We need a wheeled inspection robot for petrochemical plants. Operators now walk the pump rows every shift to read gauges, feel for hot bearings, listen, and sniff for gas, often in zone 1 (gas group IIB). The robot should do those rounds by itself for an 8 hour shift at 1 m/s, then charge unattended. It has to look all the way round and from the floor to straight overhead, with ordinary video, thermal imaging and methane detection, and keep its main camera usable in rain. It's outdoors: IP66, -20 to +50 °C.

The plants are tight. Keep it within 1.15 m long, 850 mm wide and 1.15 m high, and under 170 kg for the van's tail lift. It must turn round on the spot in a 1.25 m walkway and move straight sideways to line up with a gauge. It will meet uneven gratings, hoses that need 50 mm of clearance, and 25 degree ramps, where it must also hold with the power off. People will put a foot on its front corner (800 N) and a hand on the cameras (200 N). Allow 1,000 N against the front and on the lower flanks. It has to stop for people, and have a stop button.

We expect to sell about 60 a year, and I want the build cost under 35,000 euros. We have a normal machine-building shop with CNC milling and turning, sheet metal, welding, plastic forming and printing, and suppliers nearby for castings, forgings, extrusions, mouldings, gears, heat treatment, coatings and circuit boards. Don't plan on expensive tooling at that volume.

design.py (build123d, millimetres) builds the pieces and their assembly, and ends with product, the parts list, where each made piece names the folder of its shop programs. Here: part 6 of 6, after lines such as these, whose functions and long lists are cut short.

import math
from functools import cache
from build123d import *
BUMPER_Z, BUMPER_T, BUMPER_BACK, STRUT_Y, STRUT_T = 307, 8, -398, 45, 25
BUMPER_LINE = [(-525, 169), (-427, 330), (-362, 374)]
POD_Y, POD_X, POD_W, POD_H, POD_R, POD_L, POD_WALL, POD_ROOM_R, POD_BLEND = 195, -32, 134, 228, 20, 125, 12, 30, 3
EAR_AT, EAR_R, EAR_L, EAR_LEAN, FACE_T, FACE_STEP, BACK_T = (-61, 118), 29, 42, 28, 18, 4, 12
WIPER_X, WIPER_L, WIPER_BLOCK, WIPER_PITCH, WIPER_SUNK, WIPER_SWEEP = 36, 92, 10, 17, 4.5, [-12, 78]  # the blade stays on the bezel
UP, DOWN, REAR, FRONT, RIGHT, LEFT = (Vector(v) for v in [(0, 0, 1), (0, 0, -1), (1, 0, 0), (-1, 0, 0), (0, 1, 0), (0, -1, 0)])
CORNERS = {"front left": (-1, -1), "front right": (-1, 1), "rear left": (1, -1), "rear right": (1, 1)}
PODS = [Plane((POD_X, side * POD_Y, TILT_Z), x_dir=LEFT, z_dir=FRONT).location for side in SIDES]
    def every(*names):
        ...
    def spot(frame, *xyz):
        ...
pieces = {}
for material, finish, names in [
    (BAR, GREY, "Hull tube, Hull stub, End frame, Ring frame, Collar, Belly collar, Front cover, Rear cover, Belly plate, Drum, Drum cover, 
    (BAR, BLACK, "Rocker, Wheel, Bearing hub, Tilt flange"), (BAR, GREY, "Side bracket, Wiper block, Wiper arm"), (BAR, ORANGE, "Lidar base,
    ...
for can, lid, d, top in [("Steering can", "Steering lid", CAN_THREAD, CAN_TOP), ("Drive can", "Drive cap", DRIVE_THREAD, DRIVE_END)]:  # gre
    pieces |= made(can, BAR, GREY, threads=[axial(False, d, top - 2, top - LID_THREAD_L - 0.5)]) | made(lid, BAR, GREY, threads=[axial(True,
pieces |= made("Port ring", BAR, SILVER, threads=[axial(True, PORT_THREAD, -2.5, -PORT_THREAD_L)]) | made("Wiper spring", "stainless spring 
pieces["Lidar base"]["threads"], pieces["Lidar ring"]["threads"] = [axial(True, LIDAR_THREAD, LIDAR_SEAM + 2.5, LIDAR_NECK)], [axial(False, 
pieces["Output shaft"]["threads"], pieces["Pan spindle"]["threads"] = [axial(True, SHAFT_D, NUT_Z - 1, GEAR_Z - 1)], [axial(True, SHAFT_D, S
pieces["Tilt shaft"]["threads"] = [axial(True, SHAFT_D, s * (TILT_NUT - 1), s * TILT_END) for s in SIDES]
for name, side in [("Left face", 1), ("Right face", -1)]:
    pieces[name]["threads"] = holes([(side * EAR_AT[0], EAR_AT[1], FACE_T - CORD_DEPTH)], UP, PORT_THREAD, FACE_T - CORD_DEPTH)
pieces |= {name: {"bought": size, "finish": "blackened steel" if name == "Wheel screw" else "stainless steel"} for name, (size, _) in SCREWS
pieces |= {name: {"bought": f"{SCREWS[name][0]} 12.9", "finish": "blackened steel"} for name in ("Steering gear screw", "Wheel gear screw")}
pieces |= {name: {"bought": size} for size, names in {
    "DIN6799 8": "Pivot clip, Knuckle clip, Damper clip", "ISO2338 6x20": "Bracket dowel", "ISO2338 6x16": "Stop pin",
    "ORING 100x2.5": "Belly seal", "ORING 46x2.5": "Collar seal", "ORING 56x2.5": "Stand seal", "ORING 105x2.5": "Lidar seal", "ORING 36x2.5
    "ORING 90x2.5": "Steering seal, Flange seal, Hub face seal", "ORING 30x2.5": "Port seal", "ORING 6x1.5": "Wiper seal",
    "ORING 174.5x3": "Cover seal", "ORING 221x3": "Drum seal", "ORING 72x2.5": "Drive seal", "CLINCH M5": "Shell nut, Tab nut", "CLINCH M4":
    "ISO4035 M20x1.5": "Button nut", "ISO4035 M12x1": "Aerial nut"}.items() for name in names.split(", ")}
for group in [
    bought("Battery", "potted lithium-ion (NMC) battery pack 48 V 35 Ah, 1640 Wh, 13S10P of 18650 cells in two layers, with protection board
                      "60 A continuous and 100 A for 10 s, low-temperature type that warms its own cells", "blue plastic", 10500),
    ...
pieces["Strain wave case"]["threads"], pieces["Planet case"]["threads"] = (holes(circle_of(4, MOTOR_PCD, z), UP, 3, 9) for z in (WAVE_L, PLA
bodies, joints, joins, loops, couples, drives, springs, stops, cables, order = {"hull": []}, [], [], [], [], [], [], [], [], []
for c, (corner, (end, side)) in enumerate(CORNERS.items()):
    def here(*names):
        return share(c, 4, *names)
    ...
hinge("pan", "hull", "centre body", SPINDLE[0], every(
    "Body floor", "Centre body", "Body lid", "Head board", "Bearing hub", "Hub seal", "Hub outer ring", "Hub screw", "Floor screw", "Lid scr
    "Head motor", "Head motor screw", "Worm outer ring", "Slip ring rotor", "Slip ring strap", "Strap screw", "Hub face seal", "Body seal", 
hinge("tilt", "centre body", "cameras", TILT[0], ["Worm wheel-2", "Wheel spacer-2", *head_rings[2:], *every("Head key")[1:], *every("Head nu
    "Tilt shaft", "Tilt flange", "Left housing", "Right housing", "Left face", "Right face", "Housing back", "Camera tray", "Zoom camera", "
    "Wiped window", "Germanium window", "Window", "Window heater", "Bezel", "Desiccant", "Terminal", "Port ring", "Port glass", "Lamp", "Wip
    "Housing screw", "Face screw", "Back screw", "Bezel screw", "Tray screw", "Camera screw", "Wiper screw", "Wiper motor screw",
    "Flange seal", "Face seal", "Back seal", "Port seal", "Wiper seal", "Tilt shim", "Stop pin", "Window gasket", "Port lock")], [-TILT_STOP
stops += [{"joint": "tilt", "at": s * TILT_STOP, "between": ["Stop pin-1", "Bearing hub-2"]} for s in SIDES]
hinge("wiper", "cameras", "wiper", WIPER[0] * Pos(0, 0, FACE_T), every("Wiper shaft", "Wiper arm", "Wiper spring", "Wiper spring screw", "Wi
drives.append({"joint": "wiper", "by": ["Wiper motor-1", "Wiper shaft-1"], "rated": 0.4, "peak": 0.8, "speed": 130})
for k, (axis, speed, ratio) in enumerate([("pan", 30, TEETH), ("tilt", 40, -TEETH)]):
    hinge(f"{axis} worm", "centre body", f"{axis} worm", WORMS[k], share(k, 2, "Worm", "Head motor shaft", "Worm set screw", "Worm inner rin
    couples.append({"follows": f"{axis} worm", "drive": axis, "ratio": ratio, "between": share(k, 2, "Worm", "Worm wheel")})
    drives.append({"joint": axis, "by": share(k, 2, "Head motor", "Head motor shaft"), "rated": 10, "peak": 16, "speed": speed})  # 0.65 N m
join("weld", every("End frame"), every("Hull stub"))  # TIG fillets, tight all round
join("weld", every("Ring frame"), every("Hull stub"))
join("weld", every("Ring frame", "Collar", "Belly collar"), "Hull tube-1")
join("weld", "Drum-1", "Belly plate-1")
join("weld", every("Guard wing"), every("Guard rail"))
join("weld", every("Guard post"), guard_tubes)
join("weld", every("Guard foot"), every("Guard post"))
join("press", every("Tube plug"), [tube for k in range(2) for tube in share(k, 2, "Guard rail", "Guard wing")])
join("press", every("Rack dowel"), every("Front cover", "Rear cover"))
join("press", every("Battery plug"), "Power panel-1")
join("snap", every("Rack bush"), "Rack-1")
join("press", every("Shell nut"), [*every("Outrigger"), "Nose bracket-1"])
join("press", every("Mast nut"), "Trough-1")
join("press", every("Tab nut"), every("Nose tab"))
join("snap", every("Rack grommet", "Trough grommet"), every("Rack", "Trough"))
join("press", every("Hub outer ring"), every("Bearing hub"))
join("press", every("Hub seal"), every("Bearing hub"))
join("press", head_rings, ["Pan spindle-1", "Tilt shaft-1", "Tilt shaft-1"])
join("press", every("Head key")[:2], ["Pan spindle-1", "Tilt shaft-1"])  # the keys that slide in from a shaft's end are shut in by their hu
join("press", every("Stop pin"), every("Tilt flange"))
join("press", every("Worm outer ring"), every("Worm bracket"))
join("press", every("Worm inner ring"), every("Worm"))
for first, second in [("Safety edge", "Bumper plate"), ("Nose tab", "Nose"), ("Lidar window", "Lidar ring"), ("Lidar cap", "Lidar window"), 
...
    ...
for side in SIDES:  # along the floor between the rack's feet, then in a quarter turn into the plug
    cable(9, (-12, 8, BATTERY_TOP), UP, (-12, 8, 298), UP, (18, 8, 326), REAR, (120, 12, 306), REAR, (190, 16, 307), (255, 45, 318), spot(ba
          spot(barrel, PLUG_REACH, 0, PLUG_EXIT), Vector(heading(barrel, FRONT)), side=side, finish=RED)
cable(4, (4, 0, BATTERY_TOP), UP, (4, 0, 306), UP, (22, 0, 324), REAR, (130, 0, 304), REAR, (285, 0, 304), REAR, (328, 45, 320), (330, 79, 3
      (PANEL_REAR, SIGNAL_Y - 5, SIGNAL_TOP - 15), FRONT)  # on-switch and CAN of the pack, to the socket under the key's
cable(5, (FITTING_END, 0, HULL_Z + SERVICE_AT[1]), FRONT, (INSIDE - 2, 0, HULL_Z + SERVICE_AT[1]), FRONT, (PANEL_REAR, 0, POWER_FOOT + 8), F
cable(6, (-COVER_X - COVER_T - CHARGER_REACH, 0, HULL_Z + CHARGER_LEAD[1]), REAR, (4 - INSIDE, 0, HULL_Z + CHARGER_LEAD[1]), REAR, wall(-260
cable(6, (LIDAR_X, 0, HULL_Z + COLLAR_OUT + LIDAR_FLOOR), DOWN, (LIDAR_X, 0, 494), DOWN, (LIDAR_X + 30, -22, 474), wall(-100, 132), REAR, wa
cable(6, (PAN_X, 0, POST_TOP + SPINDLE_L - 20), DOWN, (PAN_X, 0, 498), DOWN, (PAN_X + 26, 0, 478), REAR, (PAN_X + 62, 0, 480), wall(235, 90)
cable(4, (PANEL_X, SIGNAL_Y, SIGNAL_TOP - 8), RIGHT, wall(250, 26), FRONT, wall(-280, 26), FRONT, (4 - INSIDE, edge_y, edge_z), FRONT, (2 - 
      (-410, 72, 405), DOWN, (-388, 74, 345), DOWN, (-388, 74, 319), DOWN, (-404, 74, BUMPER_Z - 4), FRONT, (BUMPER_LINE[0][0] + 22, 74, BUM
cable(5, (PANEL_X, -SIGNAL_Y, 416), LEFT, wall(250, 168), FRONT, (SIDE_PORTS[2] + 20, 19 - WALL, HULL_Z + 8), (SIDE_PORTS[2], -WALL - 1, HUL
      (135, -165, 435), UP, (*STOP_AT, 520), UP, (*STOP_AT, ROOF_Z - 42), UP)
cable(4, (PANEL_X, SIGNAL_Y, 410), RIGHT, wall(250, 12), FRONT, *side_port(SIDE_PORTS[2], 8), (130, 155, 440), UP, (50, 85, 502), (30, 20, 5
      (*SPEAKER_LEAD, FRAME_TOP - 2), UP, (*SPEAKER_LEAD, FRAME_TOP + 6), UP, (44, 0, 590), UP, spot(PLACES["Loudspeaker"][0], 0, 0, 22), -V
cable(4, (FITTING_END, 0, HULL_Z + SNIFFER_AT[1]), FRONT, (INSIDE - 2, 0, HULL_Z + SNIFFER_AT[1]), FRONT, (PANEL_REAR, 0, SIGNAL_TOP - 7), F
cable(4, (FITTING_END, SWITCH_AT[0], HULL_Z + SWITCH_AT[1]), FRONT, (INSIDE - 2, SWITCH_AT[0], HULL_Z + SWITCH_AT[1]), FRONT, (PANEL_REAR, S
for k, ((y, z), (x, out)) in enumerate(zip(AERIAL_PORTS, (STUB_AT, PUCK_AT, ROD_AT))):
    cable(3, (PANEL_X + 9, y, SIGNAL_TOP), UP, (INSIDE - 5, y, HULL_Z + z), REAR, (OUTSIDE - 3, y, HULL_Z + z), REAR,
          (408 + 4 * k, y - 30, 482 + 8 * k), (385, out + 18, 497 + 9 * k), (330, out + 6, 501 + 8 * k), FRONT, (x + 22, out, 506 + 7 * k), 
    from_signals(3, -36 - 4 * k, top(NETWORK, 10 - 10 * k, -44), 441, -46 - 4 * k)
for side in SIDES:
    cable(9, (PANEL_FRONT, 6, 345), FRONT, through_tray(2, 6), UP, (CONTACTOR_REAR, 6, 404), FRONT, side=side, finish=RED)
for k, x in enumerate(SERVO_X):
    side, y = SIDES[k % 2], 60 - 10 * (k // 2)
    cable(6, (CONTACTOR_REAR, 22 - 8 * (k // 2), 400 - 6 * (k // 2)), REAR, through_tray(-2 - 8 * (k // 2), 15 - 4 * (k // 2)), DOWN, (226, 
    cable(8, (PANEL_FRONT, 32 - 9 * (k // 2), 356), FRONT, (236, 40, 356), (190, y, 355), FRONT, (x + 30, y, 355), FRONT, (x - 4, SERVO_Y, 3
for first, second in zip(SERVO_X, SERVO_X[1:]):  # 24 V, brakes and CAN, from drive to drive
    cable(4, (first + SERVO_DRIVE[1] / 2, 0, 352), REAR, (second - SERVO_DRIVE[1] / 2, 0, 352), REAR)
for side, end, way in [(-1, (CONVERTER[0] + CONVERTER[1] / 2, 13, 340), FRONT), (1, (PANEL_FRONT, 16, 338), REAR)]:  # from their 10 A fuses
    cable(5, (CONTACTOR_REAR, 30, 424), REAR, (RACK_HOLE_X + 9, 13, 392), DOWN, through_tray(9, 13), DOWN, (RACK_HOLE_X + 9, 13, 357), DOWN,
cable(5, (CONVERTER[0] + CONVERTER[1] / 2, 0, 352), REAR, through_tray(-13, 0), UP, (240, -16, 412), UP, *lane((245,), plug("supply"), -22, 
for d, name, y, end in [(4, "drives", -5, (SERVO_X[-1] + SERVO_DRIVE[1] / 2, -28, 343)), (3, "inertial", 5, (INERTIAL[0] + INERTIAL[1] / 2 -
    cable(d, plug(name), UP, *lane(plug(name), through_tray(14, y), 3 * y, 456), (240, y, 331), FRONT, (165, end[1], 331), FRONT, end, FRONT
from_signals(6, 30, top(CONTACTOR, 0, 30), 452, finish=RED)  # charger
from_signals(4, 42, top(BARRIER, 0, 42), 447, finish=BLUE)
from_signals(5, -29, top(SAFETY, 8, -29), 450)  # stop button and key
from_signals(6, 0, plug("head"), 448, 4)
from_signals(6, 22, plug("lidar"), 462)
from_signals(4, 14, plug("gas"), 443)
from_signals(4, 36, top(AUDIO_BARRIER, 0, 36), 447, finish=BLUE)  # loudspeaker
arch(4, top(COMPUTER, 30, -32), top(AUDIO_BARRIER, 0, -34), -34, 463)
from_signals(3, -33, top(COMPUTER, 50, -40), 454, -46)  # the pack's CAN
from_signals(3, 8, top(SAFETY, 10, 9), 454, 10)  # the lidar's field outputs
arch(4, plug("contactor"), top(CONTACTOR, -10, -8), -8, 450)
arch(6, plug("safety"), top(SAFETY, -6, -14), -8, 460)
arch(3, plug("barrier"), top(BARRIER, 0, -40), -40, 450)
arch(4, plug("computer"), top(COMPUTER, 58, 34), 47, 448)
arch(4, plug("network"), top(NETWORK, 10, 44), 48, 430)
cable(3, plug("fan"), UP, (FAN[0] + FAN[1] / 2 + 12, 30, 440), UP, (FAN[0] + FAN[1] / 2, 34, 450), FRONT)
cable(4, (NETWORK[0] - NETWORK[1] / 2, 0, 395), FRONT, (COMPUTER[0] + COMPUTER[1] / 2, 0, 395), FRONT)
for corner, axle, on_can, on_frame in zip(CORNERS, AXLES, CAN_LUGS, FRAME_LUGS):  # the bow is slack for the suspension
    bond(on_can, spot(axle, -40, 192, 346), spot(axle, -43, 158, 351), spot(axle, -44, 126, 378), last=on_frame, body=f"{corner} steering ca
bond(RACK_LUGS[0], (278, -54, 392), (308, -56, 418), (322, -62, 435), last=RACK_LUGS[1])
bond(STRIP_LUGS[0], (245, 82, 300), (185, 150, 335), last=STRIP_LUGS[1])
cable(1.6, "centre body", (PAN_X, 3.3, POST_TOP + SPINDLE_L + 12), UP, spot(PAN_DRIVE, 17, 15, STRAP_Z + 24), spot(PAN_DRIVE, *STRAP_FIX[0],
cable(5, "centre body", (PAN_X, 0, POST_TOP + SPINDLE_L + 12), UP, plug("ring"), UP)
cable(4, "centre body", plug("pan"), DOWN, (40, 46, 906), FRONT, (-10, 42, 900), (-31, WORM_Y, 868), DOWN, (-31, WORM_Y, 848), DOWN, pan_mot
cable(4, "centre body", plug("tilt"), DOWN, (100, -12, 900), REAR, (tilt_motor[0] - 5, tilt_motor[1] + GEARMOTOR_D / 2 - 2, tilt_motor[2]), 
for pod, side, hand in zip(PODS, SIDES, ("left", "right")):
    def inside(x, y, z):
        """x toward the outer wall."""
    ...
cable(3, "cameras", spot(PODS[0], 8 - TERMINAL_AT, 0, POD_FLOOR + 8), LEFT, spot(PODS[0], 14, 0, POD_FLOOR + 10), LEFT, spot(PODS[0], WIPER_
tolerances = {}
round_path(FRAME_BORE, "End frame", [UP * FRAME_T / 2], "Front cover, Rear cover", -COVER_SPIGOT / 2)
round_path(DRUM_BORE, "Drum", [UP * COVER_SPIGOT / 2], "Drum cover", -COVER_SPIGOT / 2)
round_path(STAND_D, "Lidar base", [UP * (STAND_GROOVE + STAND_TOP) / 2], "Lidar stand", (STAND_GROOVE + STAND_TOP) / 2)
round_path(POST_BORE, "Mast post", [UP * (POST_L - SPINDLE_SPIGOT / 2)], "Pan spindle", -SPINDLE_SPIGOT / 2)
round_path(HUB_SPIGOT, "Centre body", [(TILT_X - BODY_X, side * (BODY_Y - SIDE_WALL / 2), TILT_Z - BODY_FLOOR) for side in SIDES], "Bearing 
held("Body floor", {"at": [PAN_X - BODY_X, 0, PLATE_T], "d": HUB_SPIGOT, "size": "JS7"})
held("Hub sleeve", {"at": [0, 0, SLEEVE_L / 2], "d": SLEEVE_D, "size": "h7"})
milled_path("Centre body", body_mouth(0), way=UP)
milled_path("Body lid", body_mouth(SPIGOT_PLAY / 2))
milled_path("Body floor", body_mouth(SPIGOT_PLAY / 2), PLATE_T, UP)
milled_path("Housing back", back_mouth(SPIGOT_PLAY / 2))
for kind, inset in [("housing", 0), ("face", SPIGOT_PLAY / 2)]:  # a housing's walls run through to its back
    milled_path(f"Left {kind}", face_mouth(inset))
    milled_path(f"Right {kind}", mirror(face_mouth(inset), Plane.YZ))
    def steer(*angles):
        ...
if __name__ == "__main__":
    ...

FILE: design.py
    product = {
        "name": "Flameproof wheeled inspection robot", "yearly": 60,
        "pieces": pieces, "bodies": bodies, "joins": joins, "joints": joints, "loops": loops, "couples": couples, "springs": springs, "stops": stops, "drives": drives, "cables": cables, "order": order,
        "tolerances": tolerances,
        "bends": [list(pair) for pair in zip(every("Bump stop"), every("Damper body"))],
        "rolls": {"along": [-1, 0, 0], "wheels": [[f"{corner} wheel", f"Tyre-{k + 1}"] for k, corner in enumerate(CORNERS)]},
        "tools": [{"on": "Left face-1", "at": spot(PODS[0], 0, 0, FACE_T), "payload_kg": 0}],
        "show": [{"move": {"roll": 600}, "seconds": 1.5},
                 {"move": {"pan": 70, "tilt": 35}, "seconds": 1.2}, {"move": {"wiper": WIPER_SWEEP[1]}, "seconds": 0.5}, {"move": {"wiper": 0, "pan": -120, "tilt": -30}, "seconds": 1.5},
                 {"move": {"pan": 0, "tilt": 0, **steer(-51, 51, 51, -51)}, "seconds": 1.2}, {"move": steer(90, 90, 90, 90), "seconds": 1}, {"move": steer(0, 0, 0, 0), "seconds": 0.8}],
        "spec": {"grams": 150000, "volts": 48, "watts": 180, "run_hours": 8, "ip": 66, "hot": dict.fromkeys(every("Window heater"), 45),
                 "loads": [*({"in": f"{room}-1", "bar": 10} for room in ("Hull tube", "Drum", "Centre body", "Left housing", "Steering can", "Lidar cap")),  # an explosion of group IIB gas inside
                           *({"on": "Left housing-1", "newtons": 200, "way": list(way), "at": spot(PODS[0], 0, POD_H / 2, 0)} for way in (DOWN, REAR)),  # a hand on the head
                           {"on": "Bumper strut-1", "newtons": 1000, "way": list(REAR)},
                           {"on": "Bumper plate-1", "newtons": 800, "way": list(DOWN), "at": [BUMPER_LINE[0][0] + 20, BUMPER_LINE[0][1], BUMPER_Z + BUMPER_T]},  # a foot
                           *({"on": "Guard rail-1", "newtons": 1000, "way": list(way)} for way in (DOWN, RIGHT))]},
    }
